Hi, I'd like you to take on a new machine: a floor-standing six-axis industrial robot arm. The customers are firms that run their own palletising and machine-tending cells. They do their own repairs and pay for every hour a cell stands still, so any motor has to come off without taking the arm apart. They need 220 kg of payload and 2605 mm of reach to the wrist centre. The load's centre may sit up to 300 mm in front of the tool face, and up to 300 mm to the side of its axis. From the floor up, the axes should do 120, 100, 100, 166, 150 and 220°/s. The first one must turn 180° each way. It should repeat within 0.1 mm.

It goes on floor plates they already have: eight M24 anchors at (±300, ±245) and (±245, ±300) mm from the centre, and two 16 mm pins 305 mm in front of the centre, 190 mm to either side. Tools fit ISO 9409-1-125-6-M10. Power is three-phase 400 V from a separate cabinet, which another team is doing. The halls are dusty and get hosed now and then, so IP54. ISO 10218-1 applies. Keep the arm under 1,400 kg, because their trucks have to move it.

We'd build about 200 a year, and I want the arm to cost us no more than €30,000 without the cabinet. We have turning, milling, grinding, gear cutting, sheet metal, welding and a paint shop. Around us there are iron and aluminium foundries, forges, extruders, plastics moulders and heat treaters, and the usual drive and bearing catalogues.

## Design

**What 220 kg asks of each axis**

The load weighs 220 × 9.81 = 2,158 N. I number the axes J1 to J6 from the floor. The tool face lies 268 mm from the wrist centre, so the load's centre is up to 568 mm in front of it.

- J4, J5: 2,158 × 0.568 = 1,226 N m; about 1,300 with the hand.
- J6: 2,158 × 0.3 = 647 N m.
- J3: 2,158 × 1.75 = 3,780 N m; about 5,100 with the links.
- J2: 2,158 × 2.814 = 6,070 N m with the lower arm 80° forward, its limit; about 11,400 with the links.

The totals with the links are estimates until the arm is weighed.

With a lower arm of 1060 mm, the links' lengths would add up to the reach: 360 (J1 to J2) + 1060 + 1185 (J3 to wrist) = 2605 mm. The last length is the diagonal of 1145 along the forearm and 305 across it. J2 stops 10° short of level, though, so the wrist would only get to 360 + 1044 + 1185 = 2589 mm. The lower arm is therefore 1077 mm long, which gives 360 + 1061 + 1185 = 2606 mm.

**Where the heavy drives sit**

| Question | Chosen | Rejected |
|---|---|---|
| Holding J2 | A larger reducer | A balancer for the links' 5,330 N m: on a 200 mm crank it pulls 27 kN through two more pivots, which the customer must maintain |
| Driving J3 | Motor and reducer at the elbow; their 79 kg cost J2 79 × 9.81 × 1.061 = 820 N m | A parallelogram from the turret: its dead points keep the elbow under 180° of travel, against 242° here |
| Wrist motors | On the elbow, above the J3 axis when the forearm is level | At the front of the forearm: 39 kg × 9.81 × 0.85 m = 325 N m more on J3, which has nothing to spare |
| Lower arm | One-sided | A fork: a second arm and bearing, to avoid a twist of about 1.75 kN m, with the load 300 mm aside, that stresses the box by under 3 MPa |

**Reducers and motors**

Cycloidal reducers have little backlash, which the 0.1 mm needs. Their built-in main bearings carry the links, so no joint needs a second bearing. J1's worst tilting moment at rest is about 15 kN m by estimate, against 34.3 kN m; what J2's peak torque adds has yet to be calculated.

| Axis | Holding with one offset, N m | Reducer at 15 rpm, N m | Motor × ratio × 0.8, N m | Motor at top speed, rpm |
|---|---|---|---|---|
| J1 | none, vertical axis | 4,900 | 35 × 148.9 → 4,170 | 2,978 |
| J2 | 11,400 | 12,500 | 105 × 180 → 15,120 | 3,000 |
| J3 | 5,100 | 4,900 | 35 × 180 → 5,040 | 3,000 |
| J4 | 1,300 | 1,400 | 17 × 106.6 → 1,450 | 2,949 |
| J5 | 1,300 | 1,400 | 17 × 114.6 → 1,560 | 2,865 |
| J6 | 650 | 735 | 17 × 77 → 1,050 | 2,825 |

All motors stop at 3,000 rpm, so the speeds in the brief cap the ratios. Three motor sizes serve six axes, which helps the price and the customer's spares shelf. J3 is 4% short in one pose, and 7% with both offsets, which add 2,158 × 0.074 = 160 N m. It can still stand there: that takes 5,260 ÷ 180 = 29 of its motor's 35 N m, and the reducer bears twice its rating at starts and stops. The rating is for the reducer's life, which hangs on the mean torque of a working cycle, and a cycle only passes through that pose. The mean is still to be worked out for every axis from the customers' hardest cycle; a reducer whose mean is above its rating must be larger.

**Three shafts through one forearm**

The J4 reducer sits in the forearm's front collar, so the forearm itself stands still. An outer tube (56/40 mm) drives J4, a middle tube (38/22) drives J5 and an 18 mm rod drives J6. That leaves gaps of 1 and 2 mm. Mitre gears turn the J5 and J6 drives round the corner, and three spur gears in a case on the hand carry J6 past the bend.

The price of this layout is coupling: turning J4 also turns J5 and J6, and the controller must take that out. With a 54:36 pair, J5's motor would run at 3,000 rpm for J5 alone and need 27.7 × 1.5 = 42 rpm extra at J4's top speed, which would leave J5 148°/s. So the pairs are 53:37 on J5 and 39:41 on J6. With all three wrist axes at top speed, the J5 motor then turns at (25 × 80 + 27.7) × 53 ÷ 37 = 2,905 rpm, and the J6 motor at (36.7 × 81 + 27.7 + 25) × 39 ÷ 41 = 2,875 at most.

**Iron links, and what the price allows**

At 200 arms a year the large links are sand castings. Welded boxes would need stress relief and the same machining afterwards. Aluminium has some 40% of ductile iron's stiffness, so the lower arm's 13 mm walls would grow to about 32 mm and save almost no mass. At J2's peak of 24,000 N m, the iron box at the 226 mm waist sees about 50 MPa. The notches at the hubs and fatigue still need their own sums.

| Pieces | Material | Process and what it asks |
|---|---|---|
| Base | Grey cast iron | Sand-cast, milled; 1 to 1.5° draft on most walls, 4 mm stock on machined faces |
| Turret, lower arm, elbow housing, forearm, wrist body, J6 housing | Ductile iron | Sand-cast round cores, machined; in the lower arm and forearm, walls that thicken toward the risers |
| Motor plate, gear case | Aluminium 6061-T6 | Milled from solid, no pattern to pay for |
| Wrist cover | Aluminium 6061-T6 | Turned, drilled |
| Gears and pinions | 16MnCr5 | Hobbed, case-hardened, bores ground; flanks stay as hobbed, with backlash for distortion |
| Shafts, tubes, rod, pins, tool flange | 42CrMo4 | Turned; splines hobbed, with a relief for the hob |
| Stop blocks; stop ring | C45; 450 HB wear steel | Milled; laser-cut |
| Cable pipe | C45 | Turned, ground under its seal |
| Sheet covers, gear-case lid, brackets, cable rail, connector plate | S235 | Laser-cut, bent where needed |

**A full turn that still has a stop**

A 40 mm pin against a fixed 44 mm lug with buffers would block about 25° of J1's circle. So the turret's pin pushes the tooth of a loose ring, which meets a buffer in the base 1.5° beyond the 180°. J1's peak of 10,000 N m puts 38.5 kN on the pin at 260 mm radius. J2 and J3 have steel blocks let into the lower arm, with polyurethane buffers that strike cast lugs. The wrist's limits are in software. Every motor has a brake; J2's holds 115 × 180 = 20,700 N m.

**Cables and sealing**

Thirteen leads rise through a 75 mm bore in the middle of J1. A 1.5 m loop in the base takes up the turn. The leads for the elbow run in a 55 mm conduit through the hollow lower arm, and 1,090 mm of it bows over the elbow for J3's travel. None runs on to the wrist.

O-rings sit under motors and reducers, cords under the motor plate and gear-case lid, and lip seals on ground tracks where shafts leave the grease. Sponge strips seal the base's two plates.

**Assembly and service**

1. Base, J1 reducer, stop ring, turret, stop pin, cable pipe and J1 motor.
2. J2 reducer and motor, then the lower arm.
3. Elbow with the J3 drive, built on a bench.
4. Forearm with its three shafts, then the motor plate and wrist motors.
5. Wrist, hand and gear case.
6. Harness, grease and zeroing with a gauge across paired holes at each joint.

Each motor comes out with its pinion or input gear through its own opening. The largest wrist pinion is 86 mm across and the way through the plate is 88.

**Check against the brief**

| Target | Verdict |
|---|---|
| 220 kg, centre 300 mm out and aside | Held on every axis, with both offsets at once. That puts J3 at about 5,260 N m against a rating of 4,900, and J4 and J5 at about 1,460 against 1,400, so the life of the reducers, as on the other axes, is still to be worked out |
| Reach 2605 mm | Met: 2606 mm, with J2 at its limit of 80° forward |
| Speeds | Met by the gearing, also when the wrist axes turn together. Not shown under full load: 5.5 kW at 3,000 rpm is 17.5 N m, and J3's worst pose asks 29, so the motors' short-time torque at top speed must be worked out, then tested |
| J1 180° each way | Met: the controller's limits are ±180°, the buffers 1.5° beyond |
| Repeat within 0.1 mm | To be tested |
| Floor plates, tool face, 400 V | Met: eight M24 anchor holes and two 16 mm pin holes at the given places; six M10 on a 125 mm circle; 400 V motors |
| IP54 | To be tested; the base is open below, so it holds only when bolted down |
| ISO 10218-1 | Missed: J1 to J3 have hard stops, but these break at full speed and load; the rest is to be assessed |
| Under 1,400 kg | To be weighed: the pieces add up to about 1,250 kg by estimate, which is also the specified mass |
| Motors off without dismantling | Met; whatever the motor holds up must be propped first, as its brake leaves with it |
| 200 a year, €30,000 | Not costed. Served by sand castings, shared motors, unground gear flanks and no balancer |

Weak spots:

- The stops must bear the drives' peak torque: 38.5 kN on J1's pin, 24,000 ÷ 0.237 = 101 kN on J2's block and 12,000 ÷ 0.196 = 61 kN on J3's. Whether pin, blocks, lugs and buffers are strong enough for that isn't shown yet. A crash at full speed and load breaks them, and they are then renewed. But a broken stop no longer keeps the arm off people, so J1 to J3 need stops and buffers that catch it at full speed and load, proved by a crash test. The energy that each must take, and the travel it needs for that, are still to be worked out. The model below has neither these stops nor any larger reducer, and the stops and the reducers' life hold up its release. The J1 pin is pressed in and has no thread for a puller, so the customer can't draw it to renew it; it needs a tapped hole in its head, which isn't in the model yet.
- A load 300 mm out and 300 mm aside at once asks 2,158 × 0.642 = 1,385 N m of J4 and J5 before the hand's own weight, and about 1,460 with it. J4's motor holds that with 1,460 ÷ 106.6 = 13.7 of its 17 N m, and J5's with less, but both reducers are then 4% over their rating, which shortens their life if a cycle keeps them there.

design.py (build123d, millimetres) builds the pieces and their assembly, and ends with product, the parts list, where each made piece names the folder of its shop programs. Its other words: bodies: what moves as one, the first standing still; joins: how the copies of a body hold; joints: a tree, each at 0 in the pose drawn; stops: copies that meet at the end of a range; couples: gears, screws, belts and cables; followers: pushed along until they touch; cables: drawn only; order: each copy with the way it comes from, and how far; show: about six seconds of the product at work; stands: false if it is held, hung or bolted down; mounted: what a wall, door or bench holds; pushed: stays until it is moved on; yearly: how many are made in a year; spec: the ratings, loads, sizes and flows of such a product; drives: what moves each axis; tools: tool points with their payload; tolerances: datums, sizes and fits that matter, by piece. Part 1 of 5:

FILE: design.py
"""A six-axis industrial robot arm for 220 kg, with a reach of 2605 mm."""

import math
from functools import cache
from typing import NamedTuple

from build123d import *


# ---------------------------------------------------------------- axes
SHOULDER_OFFSET = 360  # J1 to J2, forward
SHOULDER_HEIGHT = 570
ARM_LENGTH = 1077  # J2 to J3; the wrist gets to the full reach with J2 at its limit, 10 degrees short of level
ELBOW_OFFSET = 305  # J3 to the forearm's axis
FOREARM_LENGTH = 1145  # on to the wrist centre
HAND_LENGTH = 268  # on to the tool face

BASE_TURN, ARM_LEAN, FOREARM_RISE, HAND_DROP = 21, 52, 22, 22
J1_TRAVEL, J2_TRAVEL, J3_TRAVEL = 180, (-60, 80), (-168, 74)  # from straight ahead, from upright, and from square to the lower arm
OVERRUN = 1.5  # degrees from the controller's limits to the buffers

# A link's frame has X along it, Y up, and Z along the J2 axis toward the lower arm's side.
BASE = Rot(0, 0, BASE_TURN)
SHOULDER = Pos(-SHOULDER_OFFSET, 0, SHOULDER_HEIGHT) * Rot(90, 0, 0)
ARM = SHOULDER * Rot(0, 0, 90 - ARM_LEAN)
ELBOW = ARM * Pos(ARM_LENGTH, 0, 0) * Rot(0, 0, ARM_LEAN - 90 - FOREARM_RISE)
FOREARM = ELBOW * Pos(0, ELBOW_OFFSET, 0)
WRIST = FOREARM * Pos(-FOREARM_LENGTH, 0, 0)
HAND = WRIST * Rot(0, 0, HAND_DROP)
HERE = Location()
FORWARD, REARWARD, FAR, UPWARD = Rot(0, -90, 0), Rot(0, 90, 0), Rot(180, 0, 0), Rot(-90, 0, 0)  # where a round part's own Z points

# ---------------------------------------------------------------- shop standards
STOCK = 4  # on the machined faces of castings
DRAFT = 1.5
LEAD = 1  # lead-in of seats and spigots
PLAY = 0.04  # off a spigot or shaft that slips into an H7 bore
WIDE_PLAY = 0.12  # the same, from 140 across
DOWEL_PLAY = 0.3
TIGHT = 0.02  # off a keyseat, and off a seat that grips a bearing
PRESS = 0.04  # on a ground pin that is pressed into its hole, and on a milled boss under a ring
PLUG, PLUG_PITCH, PLUG_LENGTH = 10, 1, 8  # DIN 906 taper plugs seal in their thread
PITCH = {3: 0.5, 4: 0.7, 5: 0.8, 6: 1, 8: 1.25, 10: 1.5, 12: 1.75, 16: 2, 20: 2.5}
TAP_DRILL = {3: 2.5, 4: 3.3, 5: 4.2, 6: 5, 8: 6.8, 10: 8.5, 12: 10.2, 16: 14, 20: 17.5}
CLEAR = {3: 3.4, 4: 4.5, 5: 5.5, 6: 6.6, 8: 9, 10: 11, 12: 13.5, 16: 17.5}
COUNTERBORE = {5: 10, 6: 11, 8: 15, 10: 18, 12: 20, 16: 26}
CAP_HEAD = {3: (5.5, 2.5), 4: (7, 3), 5: (8.5, 4), 6: (10, 5), 8: (13, 6), 10: (16, 8), 12: (18, 10), 16: (24, 14)}  # ISO 4762: head, key
CIRCLIP = {32: (33.7, 1.2, 1.3, 3.2), 35: (37, 1.5, 1.6, 3.4), 55: (58, 2, 2.15, 5), 80: (83.5, 2.5, 2.65, 7)}  # DIN 472: groove, thickness, groove width, band
BEARING = {6002: (15, 32, 9), 6202: (15, 35, 11), 6907: (35, 55, 10), 6010: (50, 80, 16), 30202: (15, 35, 11.75)}
NEEDLE_BEARING = (18, 24, 16)  # HK 1816-2RS
SEAL_WASHER = (6.7, 10, 1)  # a bonded seal, under the M6 screws that stand in the gear case's grease
DRILL_POINT = 140
BACKLASH = 0.08  # off each tooth
SPLINE_ANGLE = 25
SPLINE_PLAY = 0.04  # off each tooth of a splined shaft


class Key(NamedTuple):
    """A parallel key to DIN 6885, and the depths of its seats in shaft and hub."""
    width: float
    height: float
    length: float
    in_shaft: float
    in_hub: float


SMALL_KEY = Key(5, 5, 25, 3, 2.3)
FLAT_KEY = Key(8, 5, 25, 3.1, 2.1)  # the low form, for tubes


class Spline(NamedTuple):
    """An involute spline with side fit; the shaft has a tooth on +X."""
    module: float
    teeth: int
    run_out: float  # the relief behind it, for the hob

    @property
    def tip(self):
        return self.module * (self.teeth + 2)

    @property
    def root(self):
        return self.module * (self.teeth - 2.5)

    @property
    def relief(self):
        return math.floor(2 * self.root - 0.2) / 2

    @property
    def minor(self):
        """The hub's bore."""
        return self.module * self.teeth

    @property
    def major(self):
        return self.module * (self.teeth + 2.3)

    def flanks(self, inner, outer, play=0):
        """Three points on each flank between two diameters, anticlockwise."""
        pitch, alpha = self.module * self.teeth, math.radians(SPLINE_ANGLE)

        def half(d):
            roll = math.acos(min(1, pitch * math.cos(alpha) / d))
            return math.degrees((math.pi * self.module / 2 - play) / pitch + math.tan(alpha) - alpha - math.tan(roll) + roll)

        return [[polar(d / 2, k * 360 / self.teeth + side * half(d)) for d in (inner, (inner + outer) / 2, outer)[::-side]] for k in range(self.teeth) for side in (-1, 1)]

    @property
    def hub_flanks(self):
        return self.flanks(self.minor - 0.2, self.major)


J4_SPLINE, J5_SPLINE, J6_SPLINE, ROD_SPLINE = Spline(1, 48, 12), Spline(1, 35, 12), Spline(0.8, 16, 9), Spline(0.8, 16, 12)


class Holes(NamedTuple):
    """Like holes; each enters at its place, against that place's Z."""
    places: list
    d: float
    depth: float
    kind: str = "drill"  # or "tap", "ream", "plug"
    through: bool = True
    sink: tuple = (0, 0)  # counterbore: diameter, depth
    wall: float = 0  # a plug's hole is drilled on this far

    @property
    def pilot(self):
        """Diameter and depth of the drilled hole."""
        if self.kind == "plug":
            return self.d - PLUG_PITCH, self.wall
        d = {"tap": TAP_DRILL.get(self.d), "ream": round(self.d - (0.2 if self.d <= 13 else 0.5), 1), "drill": self.d}[self.kind]
        extra = {"tap": 3 * PITCH.get(self.d, 0), "ream": 2, "drill": 0}[self.kind]
        return d, self.depth + (0 if self.through else extra)

    @property
    def seats(self):
        """Where the screws' heads bear."""
        return [place * Pos(0, 0, -self.sink[1]) for place in self.places]


def slip(d):
    """A spigot for a bore of this size."""
    return d - (WIDE_PLAY if d >= 140 else PLAY)


def polar(radius, angle):
    return radius * math.cos(math.radians(angle)), radius * math.sin(math.radians(angle))


def circle_of(count, d, start=None):
    return [polar(d / 2, (180 / count if start is None else start) + k * 360 / count) for k in range(count)]


def grid_of(width, height):
    return [(u * width / 2, v * height / 2) for u, v in ((1, 1), (-1, 1), (-1, -1), (1, -1))]


def on(frame, z, spots, side=HERE):
    return [frame * Pos(x, y, z) * side for x, y in spots]


def tapped(places, m, depth, through=False):
    return Holes(places, m, depth, "tap", through)


def cleared(places, m, depth, sink=0):
    return Holes(places, CLEAR[m], depth, sink=(COUNTERBORE[m], sink) if sink else (0, 0))


def reamed(places, d, depth, through=False):
    return Holes(places, d, depth, "ream", through)


def plugged(places, wall):
    return Holes(places, PLUG, PLUG_LENGTH + 3 * PLUG_PITCH, "plug", False, wall=wall)


def zero_hole(frame, d, z, angle, bore=0):
    """One of the two radial holes beside a joint that line up at its zero, where a gauge's taper pins are set in them"""
    return Holes([frame * Rot(0, 0, angle) * Pos(d / 2, 0, z) * REARWARD], 6, (d - bore) / 2 + 1 if bore else 6, through=bool(bore))


def clocked(places, d, depth, through=False):
    """The hole for a dowel beside a spigot: the spigot centres the piece, and the dowel only clocks it."""
    return reamed(places, round(d + DOWEL_PLAY, 1), depth, through)


# ---------------------------------------------------------------- bought drives
# A motor's kW hold at its rated speed, and its rpm is its top speed. A reducer's torque holds at 15 rpm. A reducer is drawn as case, carrier and input, without its discs, pins, bearings and shaft seals
class Reducer(NamedTuple):
    """A two-stage cycloidal unit with its own main bearings; z = 0 is the face on which its case seats."""
    name: str
    ratio: int
    kg: float
    flange: float  # diameters
    body: float
    output: float
    bore: float
    tail: float  # lengths: the pilot behind the seat, then the heights of flange, case and output face
    flange_top: float
    nose: float
    face: float
    case_bolts: tuple  # thread, count, circle
    output_bolts: tuple  # thread, count in each of three clusters, circle, step, angle of the first cluster
    dowel: int
    seal: float  # the O-ring in the output face: its middle diameter
    hold: float = 0  # how far the carrier stands out behind the case
    skirt: float = 0  # how far the case goes on, relieved, behind its pilot

    @property
    def back(self):
        """The carrier's rear end: its diameter and its height."""
        return round(self.output - 0.12 * self.body), -self.tail - self.skirt - self.hold

    @property
    def case_spots(self):
        return circle_of(*self.case_bolts[1:])

    @property
    def output_spots(self):
        _, count, d, step, first = self.output_bolts
        return [polar(d / 2, first + 120 * c + step * (k - (count - 1) / 2)) for c in range(3) for k in range(count)]

    @property
    def dowel_spot(self):
        return [polar(self.output_bolts[2] / 2, self.output_bolts[4] + 60)]

    @property
    def output_holes(self):
        return tapped(on(HERE, self.face, self.output_spots), self.output_bolts[0], 2 * self.output_bolts[0])


R1 = Reducer("hollow cycloidal reducer 4900 N m, tilting moment 34300 N m, 39:1", 39, 150, 520, 450, 420, 120, 28, 45, 95, 115, (16, 20, 486), (16, 4, 370, 9, 131), 12, 410)
R2 = Reducer("cycloidal reducer 12500 N m, tilting moment 25000 N m, 180:1", 180, 165, 410, 358, 330, 60, 28, 60, 75, 95, (12, 24, 386), (16, 7, 260, 14, 115), 12, 222, skirt=130)
R3 = Reducer("cycloidal reducer 4900 N m, tilting moment 11000 N m, 180:1", 180, 52, 325, 278, 250, 52, 24, 29, 43, 62, (12, 20, 302), (12, 7, 196, 13.5, 115), 10, 164, hold=14)
R4 = Reducer("hollow cycloidal reducer 1400 N m, tilting moment 3900 N m, 56:1, sealed and greased", 56, 19, 196, 164, 152, 62, 16, 36, 98, 104, (8, 16, 179), (10, 4, 130, 27, 60), 8, 109, skirt=24)
R5 = Reducer("cycloidal reducer 1400 N m, tilting moment 3400 N m, 80:1 at its case", 80, 16, 228, 194, 183, 58, 45, 18, 24, 28, (8, 12, 212), (8, 3, 94, 23, 42), 8, 70, hold=9)
R6 = Reducer("cycloidal reducer 735 N m, tilting moment 1900 N m, 81:1", 81, 10, 164, 138, 112, 28, 22, 36, 48, 57, (6, 12, 151), (8, 3, 98, 24, 30), 6, 76, skirt=14)
# The J5 reducer's carrier is bolted through to the wrist body, and its case turns with the hand; the threads in its face hold the wrist cover.
J5_BOLT_SPOTS, J5_DOWEL_SPOT = [polar(62.5, cluster + step) for cluster in (60, 180, 300) for step in (-22, 0, 22)], [polar(62.5, 120)]
J5_BOLT_HOLES, J5_CARRIER_SEAL = cleared(on(HERE, R5.face, J5_BOLT_SPOTS), 10, R5.face - R5.back[1], 16), 98
SCREW_SEAL, SCREW_SEAL_RECESS = 20, (22.4, 1.5)  # the O-ring round each screw in the J1 reducer's face: its middle diameter; its recess
CORD, GLAND = 3, (4, 2.3)  # O-ring cord; its groove's width and depth
THIN_CORD, THIN_GLAND = 2, (2.5, 1.6)
RUNNING_GAP = 0.1
PLANET_HEIGHT = 20
INPUT_COLLAR = (8, 4, 12)


class Motor(NamedTuple):
    """An AC servo motor with brake and encoder; z = 0 is its flange face, and the shaft points to +Z."""
    name: str
    kg: float
    square: float
    flange: float
    spigot: tuple  # diameter, height
    bolts: tuple  # thread, circle
    shaft: tuple  # diameter, length, thread in its end
    key: Key
    lengths: tuple  # to the back of the stator, of the brake and of the encoder

    @property
    def spots(self):
        return circle_of(4, self.bolts[1])

    @property
    def power_plug(self):
        return Pos(0, self.square / 2 + 56, 50 - self.lengths[0]) * UPWARD

    @property
    def encoder_plug(self):
        return Pos(0, self.square / 2 + 22, 18 - self.lengths[2]) * UPWARD


BIG = Motor("AC servo motor 22 kW 400 V, 105 N m at 57 A, peak 224 N m, 3000 rpm, with shaft oil seal, 24 V brake 115 N m, winding thermistor and 17-bit absolute encoder",
            84, 220, 20, (200, 4), (12, 235), (42, 110, 16), Key(12, 8, 80, 5, 3.3), (340, 415, 460))
MID = Motor("AC servo motor 5.5 kW 400 V, 35 N m at 19 A, peak 88 N m, 3000 rpm, with shaft oil seal, 24 V brake 50 N m, winding thermistor and 17-bit absolute encoder",
            27, 180, 18, (114.3, 4), (12, 200), (35, 79, 12), Key(10, 8, 56, 5, 3.3), (160, 222, 265))
SMALL = Motor("AC servo motor 2.7 kW 400 V, 17 N m at 9 A, peak 40 N m, 3000 rpm, with shaft oil seal, 24 V brake 20 N m, winding thermistor and 17-bit absolute encoder",
              13, 130, 12, (110, 5), (8, 145), (24, 55, 8), Key(8, 7, 36, 4, 3.3), (135, 205, 248))

# ---------------------------------------------------------------- base
PLATE, PLATE_CORNER, PLATE_THICK = 670, 50, 40
DRUM, DRUM_CORNER, DRUM_TOP, DRUM_WALL = 604, 226, 318, 13
J1_SEAT, DECK_THICK, SUMP_THICK = 215, 42, 12
SUMP_FLOOR = J1_SEAT - R1.tail - 6
PIPE, PIPE_BORE = 85, 75
PIPE_SEAL = (PIPE, 105, 12)  # DIN 3760
BOX_FACE, BOX_WIDTH, BOX_TOP, BOX_MIDDLE = 340, 298, 192, 58  # the connector box, with a window for the sockets and one for the battery board
WINDOW_HEIGHT, WINDOW_LEVEL, WINDOWS_AT = 104, 108, (12, 158)
SPONGE, REBATE = (8, 6), (9, 4)  # the seal round a window and its cast rebate: width, height
ANCHORS = [(u * a, v * b) for u, v in grid_of(2, 2) for a, b in ((300, 245), (245, 300))]
CORNER_BOSS, CORNER_SPOTS = (40, 10), grid_of(580, 580)  # diameter, height
PANEL, HATCH = (Pos(BOX_FACE, y, WINDOW_LEVEL) * Rot(90, 90, 0) for y in WINDOWS_AT)
WINDOWS = [(PANEL, 172), (HATCH, 64)]  # with their widths
PANEL_SIZE, HATCH_SIZE, PANEL_THICK = (196, 154), (88, 154), 4
PANEL_SPOTS, HATCH_SPOTS = grid_of(164, 138) + [(0, 69), (0, -69)], grid_of(56, 138)
CLAMP_FOOT, CLAMP_WIDTH, CLAMP_UNDER = (68, 36, 7), 30, 12.5
CLAMP_SPOTS = [(-26, 0), (26, 0)]
HARNESS, HARNESS_PAD = 64, (80, 46, 8)  # all the leads together, and the pad of their clamp under the sump
HARNESS_SEAT = Rot(0, 0, -45) * Pos(185, 0, SUMP_FLOOR - SUMP_THICK - HARNESS_PAD[2]) * Rot(0, 0, 90) * FAR
HARNESS_LOOP = (200, 50)  # the slack loop that takes up the turn of J1: radius, height

# J1 turns a full circle, so its stop trails: a pin in the turret pushes the tooth of a loose ring on, until that meets one of two buffers in the well
BUFFER_THICK = 15
STOP_PIN, STOP_PIN_AT, STOP_PIN_ANGLE = 40, 260, 45
STOP_RING, STOP_TOOTH = (R1.body + 1.5, 476, 20), (303, 44)  # bore, outside, thickness; the tooth's reach and width
STOP_TOOTH_ROOT = 18  # the radius at the tooth's root, which the pin clears
STOP_RING_SEAT = Rot(0, 0, STOP_PIN_ANGLE + J1_TRAVEL) * Pos(0, 0, J1_SEAT + R1.flange_top + R1.case_bolts[0])  # it lies on the heads of the reducer's screws
STOP_RING_SWING = round(math.degrees(math.asin((STOP_PIN + STOP_TOOTH[1]) / 2 / STOP_PIN_AT)) + OVERRUN, 1)
WELL_LUG_INSIDE, BASE_BUFFER = 2 * STOP_PIN_AT + STOP_PIN + 8, (22, STOP_RING[2])  # the lugs' inner diameter; a buffer's width and height
WELL_LUGS = [STOP_RING_SEAT * Rot(0, 0, way * STOP_RING_SWING) * Pos(WELL_LUG_INSIDE / 2 + BASE_BUFFER[0] / 2 - 1, way * (STOP_TOOTH[1] / 2 + BUFFER_THICK)) * Rot(0, 0, 90 + 90 * way) for way in (1, -1)]

ANCHOR_HOLES = Holes(on(HERE, PLATE_THICK, ANCHORS), 26, PLATE_THICK, sink=(46, 6))  # for M24
EYE_HOLES = tapped(on(HERE, PLATE_THICK + CORNER_BOSS[1], CORNER_SPOTS), 20, PLATE_THICK + CORNER_BOSS[1], True)  # for four eye bolts DIN 580 M20, on which the folded robot is slung
DATUM_HOLES = reamed(on(HERE, 0, [(-305, 190), (-305, -190)], FAR), 16, PLATE_THICK, True)  # for the pins that locate the robot on its floor plate
BASE_FIXTURE_HOLES = plugged(on(HERE, J1_SEAT + STOCK, grid_of(400, 400)), DECK_THICK + STOCK + 1)  # plugged, so that the cable room stays dry
BASE_DRAIN_HOLES = Holes([Rot(0, 0, angle) * Pos(DRUM / 2, 0, J1_SEAT + STOCK + 5) * REARWARD for angle in (0, 90)], 12, (DRUM - R1.flange) / 2)  # the well drains to the outside
BASE_ZERO_HOLE = zero_hole(HERE, DRUM - 5, DRUM_TOP - 12, 90)
BASE_CASE_HOLES = tapped(on(HERE, J1_SEAT, R1.case_spots), 16, 29)
BASE_PANEL_HOLES = tapped(on(PANEL, 0, PANEL_SPOTS) + on(HATCH, 0, HATCH_SPOTS), 6, 14)
BASE_CLAMP_HOLES = tapped(on(HARNESS_SEAT, 0, CLAMP_SPOTS), 5, 11)
BASE_EARTH_HOLE = tapped(on(HERE, J1_SEAT - DECK_THICK, [(260, 80)], FAR), 6, 12)
BASE_PLUG_HOLE = plugged([Pos(0, DRUM / 2 - 0.5, SUMP_FLOOR + 7) * UPWARD], (DRUM - R1.body) / 2 + 8)

# ---------------------------------------------------------------- turret
J1_FACE = J1_SEAT + R1.face
TABLE, TABLE_UNDER, TABLE_TOP = 630, 326, 354
HUB, HUB_UNDER, HUB_STEP, HUB_CROWN, HUB_TOP = 430, J1_FACE - 8, 369, 310, 400
J1_MODULE, J1_TEETH = 3, (22, 84)
J1_CENTRES = J1_MODULE * sum(J1_TEETH) / 2
J1_ROOM, J1_ROOM_TOP, J1_PINION_ROOM = 272, 380, 78
J1_MOTOR_FACE = 430
J1_MOTOR_AXIS = Pos(*polar(J1_CENTRES, 75))
PIPE_FLANGE, PIPE_FLANGE_THICK, PIPE_SPOTS = 116, 8, circle_of(4, 102)
PIPE_SEAT = HUB_TOP - 2
PIPE_O_RING_AT = PIPE_SEAT - 9
POWER_LEAD, ENCODER_LEAD, EARTH_LEAD = {1: 14, 2: 19, 3: 14, 4: 10, 5: 10, 6: 10}, 7, 5  # diameters
PIPE_LEAD_SPOTS = {2: ((0, 0), polar(24, 116)),  # in the cross-section of the pipe, and of the conduit: power, encoder
                   **{j: (polar(24, power), polar(24, encoder)) for j, power, encoder in ((1, 56, 90), (3, 151, 185), (4, 214, 244), (5, 273, 303), (6, 332, 2))}}
CONDUIT_LEAD_SPOTS = {3: ((0, 0), polar(11, 314)), **{j: (polar(12.5, 102 * (j - 4) + 4), polar(11, 102 * (j - 4) + 55)) for j in (4, 5, 6)}}
EARTH_SPOT, ARM_EARTH_SPOT = polar(24, 25), polar(15, 286)
GROMMET_THICK, GROMMET_FLANGE = 24, (90, 4)
STOP_PIN_AXIS, STOP_PIN_BOSS, STOP_PIN_SEAT = Pos(*polar(STOP_PIN_AT, STOP_PIN_ANGLE)), 66, 380
HOUSING, HOUSING_NEAR, HOUSING_FAR = 448, 100, -32  # the shoulder housing, along the J2 axis
J2_DRUM, J2_DRUM_STEP, J2_BELL, J2_DRUM_FAR = 370, -110, 334, -156  # the housing goes on round the reducer's skirt and its planets
J2_SEAT, J2_ROOM, J2_ROOM_FLOOR, J2_MOTOR_FACE = 65, 310, -118, -152
RIB_POCKET, RIB, RIB_COUNT, RIB_FLOOR = (382, 420), 16, 8, 16
CLAMP_BOSS, CLAMP_BOSS_AT = 56, (160, 188)  # flush with both faces of the housing: the casting is gripped here for its first cut
PEDESTAL_REAR, PEDESTAL_TOP, PEDESTAL_WALL = -97, 640, 22
PEDESTAL_ROOM, PEDESTAL_ROOM_AT = (140, 270), Pos(-189, 0, 485) * Rot(90, 0, 0)
WEB_MIDDLE, WEB_THICK = 80, 26
WEB_EDGE = [(-245, 760), (35, 622), (285, 368)]
BRACE_X, BRACE_THICK, BRACE_REACH = -222, 26, 195
STOP, STOP_CORNER = (52, 72), 8  # the stop blocks on the lower arm: along the radius, across it
J2_STOP_AT, J3_STOP_AT, J3_STOP_ANGLE = 237, 196, 165
J2_STOP_SKEW = 12  # the J2 block is turned, so that its front buffer pushes along the housing's rim
LUG_TOP, REAR_LUG, REAR_LUG_TOP, REAR_LUG_INSET = 141, (60, 56), 130, 6  # the lugs that they strike
FRONT_LUG, FRONT_LUG_END, FRONT_LUG_FOOT = (R2.flange + 10, 464), 208, 30  # a raised arc of the housing's rim: diameters, the angle at which it ends, and its foot beside the reducer's pilot


def lug_face(radius, angle, way, skew=0):
    """Where a stop block's buffer strikes, with the block so far round and going that way; the lug lies toward +Y."""
    return Rot(0, 0, angle + way * OVERRUN) * Pos(radius, 0) * Rot(0, 0, skew) * Pos(0, way * (STOP[1] / 2 + BUFFER_THICK)) * Rot(0, 0, 90 - 90 * way)


J2_LUGS = [SHOULDER * lug_face(J2_STOP_AT, 90 + limit, way, J2_STOP_SKEW) for limit, way in zip(J2_TRAVEL, (-1, 1))]
RAIL = Pos(125, -262, TABLE_TOP + 8) * Rot(0, 0, 12)  # the seat of the cable rail
RAIL_SIZE, RAIL_MIDDLE, RAIL_THICK = (240, 92), (-25, 0), 5
RAIL_SPOTS = [(-70, 30), (40, 30)]
CONDUIT, BUNDLE = 55, 36
CABLE_TIE, TIED_BUNDLE = 3, 40

TURRET_OUTPUT_HOLES = cleared(on(HERE, HUB_STEP, R1.output_spots), 16, HUB_STEP - J1_FACE, 3)
TURRET_DOWEL_HOLE = clocked(on(HERE, J1_FACE, R1.dowel_spot, FAR), R1.dowel, 18)
TURRET_PIPE_HOLES = tapped(on(HERE, PIPE_SEAT, PIPE_SPOTS), 5, 10)
TURRET_J1_MOTOR_HOLES = tapped(on(J1_MOTOR_AXIS, J1_MOTOR_FACE, MID.spots), 12, 20)
TURRET_J1_PLUG_HOLE = plugged(on(HERE, HUB_TOP, [(108, 10)]), HUB_TOP - J1_ROOM_TOP + 2)
TURRET_EARTH_HOLE = tapped(on(HERE, HUB_TOP, [(85, -30)]), 6, 11)
TURRET_RAIL_HOLES = tapped(on(RAIL, 0, RAIL_SPOTS), 8, 14)
TURRET_CASE_HOLES = tapped(on(SHOULDER, J2_SEAT, R2.case_spots), 12, 23)
TURRET_J2_MOTOR_HOLES = tapped(on(SHOULDER, J2_MOTOR_FACE, BIG.spots, FAR), 12, 24)
TURRET_J2_PLUG_HOLES = plugged(on(SHOULDER, J2_DRUM_FAR, [(0, 135), (0, -135)], FAR), J2_ROOM_FLOOR - J2_DRUM_FAR + 2)
TURRET_ZERO_HOLES = [zero_hole(HERE, TABLE, TABLE_TOP - 13, 90), zero_hole(SHOULDER, HOUSING, HOUSING_NEAR - 14, 170, R2.flange)]
TURRET_FIXTURE_HOLES = cleared(on(HERE, TABLE_TOP, [polar(280, a) for a in (25, 125, 295)]), 8, TABLE_TOP - TABLE_UNDER)

# ---------------------------------------------------------------- lower arm
ARM_ENDS = (203, 151)  # radii at shoulder and elbow
WAIST, WAIST_AT = 113, 600  # half the width
ARM_RING, ARM_BACK, ARM_PARTING, ARM_WALL = 145, 149, 205, 13
HUB_FLANK, ROOM_CORNER = 19, 14  # the side walls grow to this at the hubs, and their full inside corners feed the waist from the risers
CROWN_TOP, CROWN_AT, CROWN_RADIUS = 292, 520, 5200
ARM_SEAT = J2_SEAT + R2.face  # both output faces lie here
RECESS = (366, 268)  # diameters at the rim
RECESS_FLOOR = 195
RELIEF, RELIEF_DEPTH = (200, 144), 12  # in the middle of each seat
FLOOR_SPOT = (322, 226)  # the machined middle of each floor
MOUTH = (92, 63)  # the conduit's way through a recess wall
PAD, PAD_AT, PAD_HOLE_PITCH = (132, 46), (275, 775), 40
COVER, COVER_THICK = 318, 3
COVER_SPOTS = circle_of(6, 302, 25)
BRACKET = (76, 34, 64)  # conduit brackets: length, foot, upright
BRACKET_THICK = 5
BRACKET_SPOTS = [(-22, 24), (22, 24)]
CLAMP_HEIGHT, CLAMP_LEVEL = CONDUIT / 2 + CLAMP_UNDER, 40
SHOULDER_BRACKET = Pos(25, CLAMP_HEIGHT - 8, RECESS_FLOOR + COVER_THICK)
ELBOW_BRACKET = Pos(ARM_LENGTH - 40, CLAMP_HEIGHT - 14, RECESS_FLOOR)
ARM_TIP = Pos(ARM_LENGTH, 0, 0)
STOP_POCKET, STOP_WALL, STOP_SPOTS = 14, 32, grid_of(26, 44)  # the blocks are let into the arm's back, whose wall is thick there
STOP_WALL_CORNERS = {2: 16, 3: 26}  # the J3 wall is rounded further, to leave room for core sand beside the side wall
STOP_HEIGHTS, STOP_PLAY = {2: 58, 3: 36}, 0.1
STOP_GRIPS = {2: 44, 3: 14}  # under the screws' heads
STOP_SEATS = {2: Pos(J2_STOP_AT, 0, ARM_BACK + STOP_POCKET) * Rot(0, 0, J2_STOP_SKEW) * FAR, 3: ARM_TIP * Rot(0, 0, J3_STOP_ANGLE) * Pos(J3_STOP_AT, 0, ARM_BACK + STOP_POCKET) * FAR}
BUFFERS = {j: (STOP[0] - 2 * STOP_CORNER, height - STOP_POCKET - 2) for j, height in STOP_HEIGHTS.items()}  # width, height


def crown(x):
    """The height of the lower arm's face."""
    return CROWN_TOP - CROWN_RADIUS + math.sqrt(CROWN_RADIUS**2 - (x - CROWN_AT) ** 2)


ARM_J2_HOLES = cleared(on(HERE, RECESS_FLOOR, R2.output_spots), 16, RECESS_FLOOR - ARM_SEAT, 17)
ARM_J3_HOLES = cleared(on(ARM_TIP, RECESS_FLOOR, R3.output_spots), 12, RECESS_FLOOR - ARM_SEAT, 13)
ARM_J2_DOWEL_HOLE = clocked(on(HERE, ARM_SEAT, R2.dowel_spot, FAR), R2.dowel, RECESS_FLOOR - ARM_SEAT, True)
ARM_J3_DOWEL_HOLE = clocked(on(ARM_TIP, ARM_SEAT, R3.dowel_spot, FAR), R3.dowel, RECESS_FLOOR - ARM_SEAT, True)
ARM_COVER_HOLES = tapped(on(HERE, RECESS_FLOOR, COVER_SPOTS), 5, 10)
ARM_BRACKET_HOLES = [tapped(on(SHOULDER_BRACKET, -COVER_THICK, BRACKET_SPOTS), 6, 14), tapped(on(ELBOW_BRACKET, 0, BRACKET_SPOTS), 6, 14)]
ARM_PAD_HOLES = [tapped(on(Pos(x, 0), round(crown(x)) + 4, [(0, -PAD_HOLE_PITCH / 2), (0, PAD_HOLE_PITCH / 2)]), 10, ARM_WALL + 6, True) for x in PAD_AT]
ARM_DRAIN_HOLES = Holes(on(HERE, ARM_BACK, [tuple(p.position)[:2] for pad in ARM_PAD_HOLES for p in pad.places], FAR), TAP_DRILL[10], STOP_WALL)
ARM_STOP_HOLES = [tapped(on(place, 0, STOP_SPOTS), 12, STOP_WALL - STOP_POCKET, True) for place in STOP_SEATS.values()]
ARM_ZERO_HOLES = [zero_hole(frame, 2 * radius, ARM_SEAT - 4, angle, unit.output) for frame, radius, angle, unit in zip((HERE, ARM_TIP), ARM_ENDS, (80, -70), (R2, R3))]
STOP_HOLES = {j: cleared(on(HERE, height, STOP_SPOTS), 12, height, height - STOP_GRIPS[j]) for j, height in STOP_HEIGHTS.items()}

# ---------------------------------------------------------------- elbow housing; lengths along the forearm count forward from J3
CHEEK, CHEEK_NEAR, CHEEK_FAR, ELBOW_PARTING = 356, 124, 68, 104
CHEEK_KNEE, FRONT_WALL_FAR, FRONT_WALL = 74, -28, 18
J3_SEAT, J3_ROOM, J3_ROOM_FLOOR, J3_MOTOR_FACE, J3_BARREL = ARM_SEAT - R3.face, 236, 36, 6, 300
GEARBOX_REAR, GEARBOX_FRONT, ROOT_FACE = 107, 222, 250
GEARBOX_SIDE, GEARBOX_TOP, GEARBOX_UNDER, GEARBOX_CORNER = 138, 163, 152, 32
MOTOR_PLATE = [(134, 152, 26), (134, -14, 10), (96, -26, 16), (96, -98, 16), (65, -120, 16), (65, -146, 8)]  # half of it: corners and their radii
MOTOR_PLATE_PAD = [*MOTOR_PLATE[:2], (95, -26, 16), (95, -98, 16), (40, -138, 16)]
PLATE_SEAL = [(122, 123, 50), (122, 22, 20), (84, -7, 20), (33, -132, 30)]  # half of the cord's way round the gear room
ROOT, ROOT_SPIGOT, ROOT_SPOTS = 276, 140, circle_of(16, 250)
GEAR_ROOM_FRONT, GEAR_ROOM, PINION_ROOM = 214, 150, 92
GEAR_CHAMBER, GEAR_CHAMBER_REAR = [(113, 132, 24), (113, 20, 40), (58, -127, 24)], 134  # half of it, behind the pad
SCOOP = (-165, 215, 78, 104, 18)  # the pocket in the near face: middle, width, height, depth
J3_LUGS = [lug_face(J3_STOP_AT, J3_STOP_ANGLE + 90 - limit, way) for limit, way in zip(J3_TRAVEL, (1, -1))]
J3_LUG, J3_ARC = (48, 40), (344, 404)  # the two stop lugs, and the diameters of the raised arc that joins them
WRIST_MODULE = 2
WRIST_TEETH = {4: (31, 59), 5: (37, 53), 6: (41, 39)}  # pinion, gear; J5 and J6 keep some motor speed for the turns that the other wrist axes ask of them
WRIST_MOTOR_ANGLE = {4: 42, 5: 138, 6: 270}
WRIST_MOTOR_AT = {j: polar(WRIST_MODULE * sum(WRIST_TEETH[j]) / 2, WRIST_MOTOR_ANGLE[j]) for j in WRIST_TEETH}
GEAR_PLANE, GEAR_WIDTH = {4: 186, 5: 158, 6: 131}, 16
MOTOR_PLATE_THICK = 22
WRIST_MOTOR_FACE = GEARBOX_REAR - MOTOR_PLATE_THICK
PLATE_SCREW_SPOTS = [(u * x, y) for u in (1, -1) for x, y in ((45, 138), (104, 137), (84, -34), (80, -88))]
PLATE_DOWEL_SPOTS = [(0, 138), (-82, -61)]
NOSE = Pos(0, ELBOW_OFFSET, 0) * FORWARD  # on the forearm's axis, in the elbow housing's frame

ELBOW_CASE_HOLES = tapped(on(HERE, J3_SEAT, R3.case_spots), 12, 19)
ELBOW_MOTOR_HOLES = tapped(on(HERE, J3_MOTOR_FACE, MID.spots, FAR), 12, 20)
ELBOW_PLUG_HOLES = plugged(on(HERE, J3_MOTOR_FACE - STOCK, [(0, 106), (0, -106)], FAR), J3_ROOM_FLOOR - J3_MOTOR_FACE + STOCK + 2)
GEARBOX_FAR = Pos(0, ELBOW_OFFSET, -GEARBOX_SIDE) * FAR  # the gearbox's far wall
ELBOW_GEAR_PLUG_HOLES = plugged(on(GEARBOX_FAR, 0, [(-180, -100), (-180, -34)]), GEARBOX_SIDE - GEAR_CHAMBER[0][0] + 3)
ELBOW_EARTH_HOLE = tapped(on(GEARBOX_FAR, 0, [(-145, -66)]), 6, 12)
ELBOW_ROOT_HOLES = tapped(on(NOSE, ROOT_FACE, ROOT_SPOTS), 12, 21)
ELBOW_FIXTURE_HOLES = Holes(on(NOSE, ROOT_FACE, [ROOT_SPOTS[1], ROOT_SPOTS[6]]), TAP_DRILL[12], ROOT_FACE - GEAR_ROOM_FRONT)  # two of them are drilled through, and their screws seal them
ROOT_DOWEL_SPOT = [(0, -125)]
ELBOW_ROOT_DOWEL_HOLE = reamed(on(NOSE, ROOT_FACE, ROOT_DOWEL_SPOT), 8, 12)
PILOT_AXIS, PILOT_FOOT, PILOT_HEAD = Pos(*WRIST_MOTOR_AT[4]), 16, (20, 16)  # the pin on which the J4 pinion's far end runs
ELBOW_PILOT_HOLE = reamed(on(NOSE, ROOT_FACE, [WRIST_MOTOR_AT[4]]), PILOT_FOOT, ROOT_FACE - GEAR_ROOM_FRONT, True)._replace(sink=(PILOT_HEAD[0] + 2, PILOT_HEAD[1]))
ELBOW_ZERO_HOLE = zero_hole(HERE, CHEEK, CHEEK_NEAR - 10, 20, R3.flange)
ELBOW_PLATE_HOLES = tapped(on(NOSE, GEARBOX_REAR, PLATE_SCREW_SPOTS, FAR), 8, 16)
ELBOW_PLATE_DOWEL_HOLES = reamed(on(NOSE, GEARBOX_REAR, PLATE_DOWEL_SPOTS, FAR), 8, 12)
SADDLE = Pos(-170, ELBOW_OFFSET + GEARBOX_TOP, GEARBOX_SIDE) * Rot(-DRAFT, 0, 0) * Pos(0, 0, -158) * UPWARD  # the seat of the lead clamp on top
ELBOW_SADDLE_HOLES = tapped(on(SADDLE, 0, CLAMP_SPOTS), 5, 11)

PLATE_SCREW_HOLES = cleared(on(HERE, WRIST_MOTOR_FACE, PLATE_SCREW_SPOTS, FAR), 8, MOTOR_PLATE_THICK, 9)
PLATE_DOWEL_HOLES = reamed(on(HERE, WRIST_MOTOR_FACE, PLATE_DOWEL_SPOTS, FAR), 8, MOTOR_PLATE_THICK, True)
PLATE_MOTOR_HOLES = tapped([p for at in WRIST_MOTOR_AT.values() for p in on(Pos(*at), WRIST_MOTOR_FACE, SMALL.spots, FAR)], 8, 15)
PINION_WAY, ROD_BOSS, ROD_END_ROOM = 88, 46, 24
ROD_BEARING_AT = 110

# ---------------------------------------------------------------- forearm, along its own Z
ROOT_THICK, ROOT_BOSS_END, ROOT_O_RING_AT = 22, 216, 238
TUBE = (155, 146)  # at the root and at the collar
TUBE_BORE, FLARE_BORE = 124, 145  # the bore is straight, so the wall grows toward the root and freezes toward its riser
FLARE, FLARE_END = 214, 385
COLLAR_START, J4_SEAT = 758, 812
J4_BEARING_AT = 222
ROOT_SEAL, ROOT_SEAL_AT, ROOT_BORE = (56, 72, 8), 241, 64  # DIN 3760: it keeps the gear room's grease out of the forearm
MAST_PAD_AT, MAST_PAD, MAST_PAD_TOP = 343, (70, 66), 96
MAST_SEAT = Pos(0, MAST_PAD_TOP, MAST_PAD_AT) * UPWARD * Rot(0, 0, 90)
MAST_SPOTS = [(-14, -20), (-14, 20)]
MAST_CLAMP = Pos(22, 0) * Rot(0, 0, 90)
MAST = (74, 72, 108, 40)  # the top bracket: foot length and width, upright height and width
PLUG_BOSS_AT, PLUG_BOSS_TOP, REAR_BOSS_AT, REAR_BOSS_TOP = 677, 87, 408, 90

FOREARM_ROOT_HOLES = cleared(on(HERE, ROOT_FACE + ROOT_THICK, ROOT_SPOTS), 12, ROOT_THICK)
FOREARM_DOWEL_HOLE = clocked(on(HERE, ROOT_FACE, ROOT_DOWEL_SPOT, FAR), 8, ROOT_THICK, True)
FOREARM_CASE_HOLES = tapped(on(HERE, J4_SEAT, R4.case_spots), 8, 17)
FOREARM_THROUGH_HOLES = Holes(FOREARM_CASE_HOLES.places, TAP_DRILL[8], J4_SEAT - COLLAR_START - 8)  # they come out on the collar's taper
FOREARM_ZERO_HOLE = zero_hole(HERE, R4.flange, J4_SEAT - 12, 180)
FOREARM_MAST_HOLES = tapped(on(MAST_SEAT, 0, MAST_SPOTS), 6, 11)
FOREARM_TIP_HOLES = Holes(on(MAST_SEAT * MAST_CLAMP, 0, CLAMP_SPOTS), 8, 4, through=False)  # room for the tips of the clamp screws
FOREARM_PLUG_HOLE = plugged([Pos(0, PLUG_BOSS_TOP, PLUG_BOSS_AT) * UPWARD], 27)  # the tube is dry; this is where it is leak-tested

# ---------------------------------------------------------------- wrist; lengths count from the wrist centre
NECK, NECK_ROOM = 102, 74
NECK_FACE = FOREARM_LENGTH - J4_SEAT - R4.face
NECK_FLANGE, NECK_FLANGE_THICK, NECK_SPIGOT = 162, 20, (96, 6)
HEAD, HEAD_FAR = 116, -52
J5_SEAT = 98  # of the reducer's case on the J6 housing's ring
J5_FACE, CARRIER_SEAT = J5_SEAT + R5.face, J5_SEAT + R5.back[1]
HEAD_FLANGE, HEAD_RIM = 172, CARRIER_SEAT + 7
HEAD_FACING = R5.body + 4  # the rim is faced on over the neck's blend, as far as the reducer's case turns above it
NECK_BEARINGS = (86, 150)  # like all that follows inside the wrist
NECK_RELIEF = (82, 174)  # the bore is wider from its mouth to here, and the outer rings slide into the rest
J6_PINION_BEARINGS = (50, 110)
CROSS_BEARINGS_END, SETTING_SHIM = 91, (30, 34.9, 0.5)  # the shim behind a pair of taper rollers is chosen to leave them no play
CROSS_BEARINGS = (41, CROSS_BEARINGS_END - BEARING[30202][2])
CROSS_BOSS, CROSS_BOSS_END, CROSS_LIP, TAPER_LIP = 50, 95, 27, 30
SEAL_TRACK, SEAL_TRACK_SEAT = (CROSS_BOSS, 55, 20), CROSS_BOSS + PRESS  # a hardened, ground inner ring, pressed on the boss
CROSS_SEAL, NECK_SEAL = (SEAL_TRACK[1], 72, 8), (38, R4.bore, 7)  # DIN 3760
NECK_SEAL_AT = J4_SEAT + R4.face - NECK_SPIGOT[1] - 1 - NECK_SEAL[2]
NECK_AXIS = Pos(FOREARM_LENGTH, 0, 0) * FORWARD  # the forearm's own frame, seen from the wrist

WRIST_FLANGE_HOLES = cleared(on(NECK_AXIS, J4_SEAT + R4.face + NECK_FLANGE_THICK, R4.output_spots), 10, NECK_FLANGE_THICK)
WRIST_DOWEL_HOLE = clocked(on(NECK_AXIS, J4_SEAT + R4.face, R4.dowel_spot, FAR), R4.dowel, NECK_FLANGE_THICK, True)
WRIST_CARRIER_HOLES = tapped(on(HERE, CARRIER_SEAT, J5_BOLT_SPOTS), 10, 17)
WRIST_CARRIER_DOWEL_HOLE = clocked(on(HERE, CARRIER_SEAT, J5_DOWEL_SPOT), R5.dowel, 10)
WRIST_ZERO_HOLES = [zero_hole(NECK_AXIS, NECK_FLANGE, J4_SEAT + R4.face + NECK_FLANGE_THICK / 2, 180), zero_hole(HERE, HEAD_FLANGE, CARRIER_SEAT - 8, 270)]
WRIST_PLUG_HOLE = plugged([Pos(-HEAD / 2 - 3, 0, -12) * FORWARD], (HEAD - NECK_ROOM) / 2 + 4)


class Mitre(NamedTuple):
    """A straight mitre gear; its cone's apex is the origin."""
    module: float
    teeth: int
    face: float
    spline: Spline
    hub: float
    back: float  # mounting distance

    @property
    def front(self):
        """The height of its front face."""
        cone = self.module * self.teeth / math.sqrt(2)
        return round((cone + 1.25 * self.module) * (1 - self.face / cone) / math.sqrt(2), 1)


J5_MITRE = Mitre(2.5, 26, 11, J5_SPLINE, 54, 46)
SHIM = (15, 20, 1)
J6_MITRE = Mitre(2.5, 18, 10, J6_SPLINE, 24, CROSS_BEARINGS[0] - SHIM[2])
HUB_PILOT = 3  # a small splined gear is centred on so much of its shaft's journal
J5_SHAFT_END, J5_SOCKET, J6_SHAFT_END = 205, 24, 148
END_WASHER = {5: (20, 2), 8: (32, 4), 12: (46, 4)}  # by screw: diameter, thickness

RING, RING_FAR, RING_BORE_END, RING_ROOM = R5.flange, 60, J5_SEAT - R5.tail - 2, 182  # the J6 housing's ring round the J5 reducer
CAP, CAP_UNDER, CAP_TOP = 196, J5_FACE - 3, J5_FACE + 11  # the wrist cover
J6_SEAT, BARREL, BARREL_START, CONE_TIP = 196, 164, 164, 93
J6_FACE = J6_SEAT + R6.face
TRAIN_MODULE, TRAIN_TEETH, TRAIN_WIDTH = 2, 32, 14
TRAIN_STEP = TRAIN_MODULE * TRAIN_TEETH
TRAIN_PLANE = 97
CASE_SEAT, CASE_FLOOR, CASE_TOP, CASE, CASE_ROOM, CASE_SPIGOT = 76, 95, 120, 104, 78, 50  # the gear case, toward the far side
LID_THICK = 4
J6_ROOM, CASE_PAD = 56, 100
LAYSHAFT = Pos(-2 * TRAIN_STEP, 0, 0)
CASE_SPOTS = circle_of(4, 66)
CASE_DOWEL_SPOT = [(0, 42)]  # it has no play, and holds the lip seal at the case's far end on its track
LID_RADIUS, LID_SEAL, SPIGOT_O_RING_AT = 46.5, 83, CASE_SEAT - 8
LID_SPOTS = [(x, y * LID_RADIUS) for x in (0, -TRAIN_STEP, -2 * TRAIN_STEP) for y in (1, -1)] + [(LID_RADIUS, 0), (-2 * TRAIN_STEP - LID_RADIUS, 0)]
IDLER_AXIS = Pos(-TRAIN_STEP, 0, 0)
IDLER_FOOT = 16

HAND_RING_HOLES = tapped(on(HERE, J5_SEAT, R5.case_spots), 8, 15)
HAND_FIXTURE_HOLES = Holes([HAND_RING_HOLES.places[k] for k in (0, 2, 9, 11)], TAP_DRILL[8], J5_SEAT - RING_FAR)  # four of them are drilled through
HAND_ZERO_HOLES = [zero_hole(HERE, RING, J5_SEAT - 14, 270), zero_hole(FORWARD, BARREL, J6_SEAT - 12, 90)]  # the tool flange's is its pin hole
HAND_CASE_HOLES = tapped(on(FORWARD, J6_SEAT, R6.case_spots), 6, 12)
HAND_GEAR_CASE_HOLES = tapped(on(FAR * LAYSHAFT, CASE_SEAT, CASE_SPOTS), 6, 11)
HAND_PLUG_HOLES = plugged([LAYSHAFT * Pos(0, way * (CASE_PAD / 2 + 2), -30) * Rot(-way * 90, 0, 0) for way in (1, -1)], (CASE_PAD - CASE_SPIGOT) / 2 + 4)
HAND_DOWEL_HOLE = reamed(on(FAR * LAYSHAFT, CASE_SEAT, CASE_DOWEL_SPOT), 6, 9)
CAP_HOLES = cleared(on(HERE, CAP_TOP, R5.output_spots), 8, CAP_TOP - J5_FACE, 6)
CAP_PLUG_HOLE = plugged(on(HERE, CAP_TOP, [(0, 0)]), CAP_TOP - J5_FACE + 1)
CASE_SCREW_HOLES = cleared(on(LAYSHAFT, CASE_FLOOR, CASE_SPOTS), 6, CASE_FLOOR - CASE_SEAT, 7)
CASE_DOWEL_HOLE = reamed(on(LAYSHAFT, CASE_SEAT, CASE_DOWEL_SPOT, FAR), 6, 9)
CASE_IDLER_HOLE = reamed(on(IDLER_AXIS, CASE_FLOOR, [(0, 0)]), IDLER_FOOT, CASE_FLOOR - CASE_SEAT, True)
CASE_PLUG_HOLES = plugged([Pos(-TRAIN_STEP / 2, way * CASE / 2, (CASE_FLOOR + CASE_TOP) / 2) * Rot(-way * 90, 0, 0) for way in (1, -1)], (CASE - CASE_ROOM) / 2 + 1)
CASE_LID_HOLES = tapped(on(HERE, CASE_TOP, LID_SPOTS), 5, 11)
LID_HOLES = cleared(on(HERE, LID_THICK, LID_SPOTS), 5, LID_THICK)

TOOL_FLANGE, TOOL_CENTRE = 160, (80, 8)  # ISO 9409-1-125-6-M10
TOOL_BACK = J6_FACE - 3
TOOL_HOLES = tapped(on(HERE, HAND_LENGTH, circle_of(6, 125, 0)), 10, HAND_LENGTH - TOOL_BACK, True)
TOOL_PIN_HOLE = reamed(on(HERE, HAND_LENGTH, [polar(62.5, 90)]), 10, 10)
TOOL_OUTPUT_HOLES = cleared(on(HERE, HAND_LENGTH, R6.output_spots), 8, HAND_LENGTH - J6_FACE, 8.5)
TOOL_DOWEL_HOLE = clocked(on(HERE, J6_FACE, R6.dowel_spot, FAR), R6.dowel, 8)


# ================================================================ features
def turn(corners, frame=HERE, mode=Mode.ADD):
    """Revolves (diameter, height) corners about the frame's Z. A third number chamfers its corner; a negative one rounds it."""
    plane = Plane(frame)
    with BuildSketch(Plane(plane.origin, plane.x_dir, -plane.y_dir)) as half:
        Polygon(*[(c[0] / 2, c[1]) for c in corners], align=None)
        for d, z, edge in (c for c in corners if len(c) > 2):
            corner = half.vertices().sort_by_distance((d / 2, z, 0))[0]
            chamfer(corner, edge) if edge > 0 else fillet(corner, -edge)
    revolve(half.sketch, Axis(plane.origin, plane.z_dir), mode=mode)


def disc(d, start, end, frame=HERE, mode=Mode.ADD):
    with Locations(frame * Pos(0, 0, (start + end) / 2)):
        Cylinder(d / 2, abs(end - start), mode=mode)


def seat(d, mouth, floor, frame=HERE, lead=LEAD):
    """Bores from the face at mouth down to floor, with a lead-in."""
    way = math.copysign(lead, floor - mouth)
    turn([(0, mouth), (d + 2 * lead, mouth), (d, mouth + way), (d, floor), (0, floor)], frame, Mode.SUBTRACT)


def circlip_groove(bore, start, frame=HERE, way=1):
    groove, _, width, _ = CIRCLIP[bore]
    disc(groove, start, start + way * width, frame, Mode.SUBTRACT)

def groove_along(outline, z, size):
    """The groove for a round cord, in the face at z."""
    with BuildSketch(Plane.XY.offset(z)) as band:
        offset(outline, size[0] / 2)
        offset(outline, -size[0] / 2, mode=Mode.SUBTRACT)
    extrude(band.sketch, -size[1], mode=Mode.SUBTRACT)


def groove_round(d, z, way=-1, frame=HERE):
    """An O-ring's groove in a spigot, or with way 1 in a bore."""
    floor, half = d + 2 * way * GLAND[1], GLAND[0] / 2
    turn([(d - way, z - half), (floor, z - half), (floor, z + half), (d - way, z + half)], frame, Mode.SUBTRACT)


@cache
def hole_shape(d, depth, pilot, through, sink):
    core, deep = pilot
    point = core / 2 / math.tan(math.radians(DRILL_POINT / 2))
    mouth = [(sink[0], 0), (sink[0], -sink[1]), (d, -sink[1])] if sink[0] else [(d, 0)]
    end = [(0, -depth)] if through else [(core, -depth), (core, -deep), (0, -deep - point)]
    with BuildPart() as hole:
        turn([(0, 0), *mouth, (d, -depth), *end])
    return hole.part


def drill(*groups):
    for holes in groups:
        shape = hole_shape(holes.d, holes.depth, holes.pilot, holes.through, holes.sink)
        with Locations(*holes.places):
            add(shape, mode=Mode.SUBTRACT)


def keyseat(key, d, middle):
    """Sinks a key's seat, P9, into the +X side of a shaft."""
    with BuildSketch(Plane((d / 2 - key.in_shaft, 0, middle), (0, 0, 1), (1, 0, 0))) as slot:
        SlotOverall(key.length, key.width - TIGHT)
    extrude(slot.sketch, d, mode=Mode.SUBTRACT)


def keyway(key, bore, start, end):
    """Broaches the +X side of a bore."""
    with Locations((0, 0, (start + end) / 2)):
        Box(bore / 2 + key.in_hub, key.width, abs(end - start), align=(Align.MIN, Align.CENTER, Align.CENTER), mode=Mode.SUBTRACT)


def flank_outline(flanks):
    count = len(flanks) // 2
    with BuildLine(mode=Mode.PRIVATE) as tooth:
        for flank, following in zip(flanks[:2], flanks[1:]):
            ThreePointArc(*flank)
            Line(flank[-1], following[0])
    with BuildSketch(mode=Mode.PRIVATE) as outline:
        make_face([Rot(0, 0, k * 360 / count) * edge for k in range(count) for edge in tooth.edges()])
    return outline.sketch


def hob_spline(spline, start, end):
    """Cuts the gaps into a shaft that is turned to the spline's tip."""
    with BuildSketch(Plane.XY.offset(start)) as gaps:
        Circle(spline.tip / 2 + 1)
        add(flank_outline(spline.flanks(spline.root, spline.tip + 0.2, SPLINE_PLAY)), mode=Mode.SUBTRACT)
    extrude(gaps.sketch, end - start, mode=Mode.SUBTRACT)


def broach_spline(spline, start, end):
    """Cuts the spaces into a hub that is bored to the spline's minor diameter."""
    extrude(Pos(0, 0, start) * flank_outline(spline.hub_flanks), end - start, dir=(0, 0, 1), mode=Mode.SUBTRACT)


def splined_end(spline, end, shoulder):
    """A turned shaft's corners from its splined end to the foot of the shoulder behind the relief."""
    relief = shoulder + math.copysign(spline.run_out, end - shoulder)
    return [(spline.tip, end, spline.module), (spline.tip, relief), (spline.relief, relief), (spline.relief, shoulder)]


def block(width, height, corner, start, end, frame=HERE, taper=0, mode=Mode.ADD, edge=0):
    """A rounded rectangle, drawn from start to end along the frame's Z; edge rounds its end."""
    with BuildSketch(Plane(frame).offset(start)) as outline:
        RectangleRounded(width, height, corner)
    solid = extrude(outline.sketch, end - start, taper=taper, mode=Mode.PRIVATE).solid()
    add(solid.fillet(edge, solid.faces().sort_by_distance((frame * Pos(0, 0, end)).position)[0].edges()) if edge else solid, mode=mode)


def arc_rib(diameters, faces, start, end, taper):
    """A rib round the origin of the faces' frame, anticlockwise from one face to the other; each face is a place with the rib toward its +Y."""
    with BuildSketch(Plane.XY.offset(start), mode=Mode.PRIVATE) as outline:
        Circle(diameters[1] / 2)
        Circle(diameters[0] / 2, mode=Mode.SUBTRACT)
        for face in faces:
            with Locations(face):
                Rectangle(4 * diameters[1], 2 * diameters[1], align=(Align.CENTER, Align.MIN), mode=Mode.INTERSECT)
    return extrude(outline.sketch, end - start, taper=taper, mode=Mode.PRIVATE)


def teeth(module, count, start, end):
    """Adds a 20 degree involute wheel with a tooth on +X."""
    pitch, alpha = module * count / 2, math.radians(20)
    base, root, tip = pitch * math.cos(alpha), pitch - 1.25 * module, pitch + module
    foot = max(base, math.hypot(pitch - module, module / math.tan(alpha)) if count > 17 else base)

    def half(radius):
        roll = math.acos(base / radius)
        return math.degrees((math.pi / 2 - BACKLASH / module) / count + math.tan(alpha) - alpha - math.tan(roll) + roll)

    step, middle = 360 / count, (foot + tip) / 2
    land = min(half(foot) + math.degrees(0.52 * module / root), step / 2 - math.degrees(0.05 * module / root))
    with BuildLine(mode=Mode.PRIVATE) as tooth:
        for side in (-1, 1):
            ThreePointArc(*[polar(r, side * half(r)) for r in (foot, middle, tip)])
            TangentArc(polar(root, side * land), polar(foot, side * half(foot)), tangent=polar(1, side * (land - 90)))
        Line(polar(tip, -half(tip)), polar(tip, half(tip)))
        Line(polar(root, land), polar(root, step - land))
    with BuildSketch(Plane.XY.offset(start)) as wheel:
        make_face([Rot(0, 0, k * step) * edge for k in range(count) for edge in tooth.edges()])
    extrude(wheel.sketch, end - start)


# ================================================================ castings: each as it is poured, then as it is machined
def well_lug(face):
    """One of the two lugs of the J1 stop; it fills the well's corner from its buffer on."""
    top = face.position.Z + STOP_RING[2] + 4
    with BuildPart(mode=Mode.PRIVATE) as lug:
        with BuildSketch(Plane.XY.offset(J1_SEAT)):
            RectangleRounded(DRUM - DRUM_WALL - 6, DRUM - DRUM_WALL - 6, DRUM_CORNER - DRUM_WALL / 2 - 3)
            with Locations(Pos(0, 0, -face.position.Z) * face * Pos(0, (face.position.Z - J1_SEAT) * math.tan(math.radians(DRAFT)))):
                Rectangle(120, 100, align=(Align.CENTER, Align.MAX), mode=Mode.INTERSECT)
            Circle(WELL_LUG_INSIDE / 2 - 2, mode=Mode.SUBTRACT)
        extrude(amount=top - J1_SEAT, taper=DRAFT)
    return lug.part


@cache
def base_casting():
    inside, inside_corner = DRUM - 2 * DRUM_WALL, DRUM_CORNER - DRUM_WALL
    deck_under, sump_under = J1_SEAT - DECK_THICK, SUMP_FLOOR - SUMP_THICK
    with BuildPart() as base:
        with BuildSketch(Plane.XY.offset(-STOCK)):
            plate = Rectangle(PLATE, PLATE)
            chamfer(plate.vertices(), PLATE_CORNER)
        extrude(amount=PLATE_THICK + STOCK, taper=DRAFT)
        fillet(base.edges().group_by(Axis.Z)[-1], 4)
        block(DRUM + 4, DRUM + 4, DRUM_CORNER + 2, PLATE_THICK, DRUM_TOP, taper=1)
        fillet(base.faces().filter_by(Plane.XY).sort_by(Axis.Z)[1].inner_wires()[0].edges(), 8)
        for x, y in CORNER_SPOTS:
            turn([(0, -2), (CORNER_BOSS[0] + 3, -2), (CORNER_BOSS[0], CORNER_BOSS[1], -2), (0, CORNER_BOSS[1])], Pos(x, y, PLATE_THICK))
        block(160, BOX_WIDTH + 6, 10, -STOCK, BOX_TOP, Pos(BOX_FACE - 60, BOX_MIDDLE), DRAFT, edge=6)  # connector box
        fillet(base.edges(Select.NEW), 4)
        split(bisect_by=Plane(PANEL), keep=Keep.BOTTOM)

        # the well for the J1 reducer, and its grease sump
        block(inside - 6, inside - 6, inside_corner - 3, DRUM_TOP, J1_SEAT + STOCK, taper=DRAFT, mode=Mode.SUBTRACT, edge=8)
        turn([(0, J1_SEAT + STOCK), (R1.body - 2 * STOCK, J1_SEAT + STOCK), (R1.body - 3 * STOCK, SUMP_FLOOR, -4), (0, SUMP_FLOOR)], mode=Mode.SUBTRACT)
        add([well_lug(face) for face in WELL_LUGS])

        # the cable room under the deck
        block(inside + 4, inside + 4, inside_corner + 2, -STOCK, deck_under, taper=1, mode=Mode.SUBTRACT, edge=10)
        turn([(0, deck_under), (R1.body + 40, deck_under), (R1.body, sump_under, -10), (160, sump_under, -8), (140, sump_under - 8, -4), (0, sump_under - 8)])
        block(*HARNESS_PAD[:2], 8, -HARNESS_PAD[2] - 6, 0, HARNESS_SEAT, 4)
        for frame, width in WINDOWS:
            block(width, WINDOW_HEIGHT, 6, -90, 20, frame, mode=Mode.SUBTRACT)
            block(width + 2 * REBATE[0], WINDOW_HEIGHT + 2 * REBATE[0], 6 + REBATE[0], -REBATE[1], 20, frame, mode=Mode.SUBTRACT)
    return base.part


def make_base():
    with BuildPart() as base:
        add(base_casting())
        split(bisect_by=Plane.XY)
        disc(R1.flange + 6, J1_SEAT, J1_SEAT + STOCK, mode=Mode.SUBTRACT)
        seat(R1.body, J1_SEAT, J1_SEAT - R1.tail - 1)
        seat(PIPE_SEAL[1], SUMP_FLOOR, SUMP_FLOOR - PIPE_SEAL[2])
        disc(PIPE + 8, 100, SUMP_FLOOR, mode=Mode.SUBTRACT)
        drill(ANCHOR_HOLES, EYE_HOLES, DATUM_HOLES, BASE_FIXTURE_HOLES, BASE_DRAIN_HOLES, BASE_ZERO_HOLE, BASE_CASE_HOLES, BASE_PANEL_HOLES, BASE_CLAMP_HOLES, BASE_EARTH_HOLE, BASE_PLUG_HOLE)
    return base.part
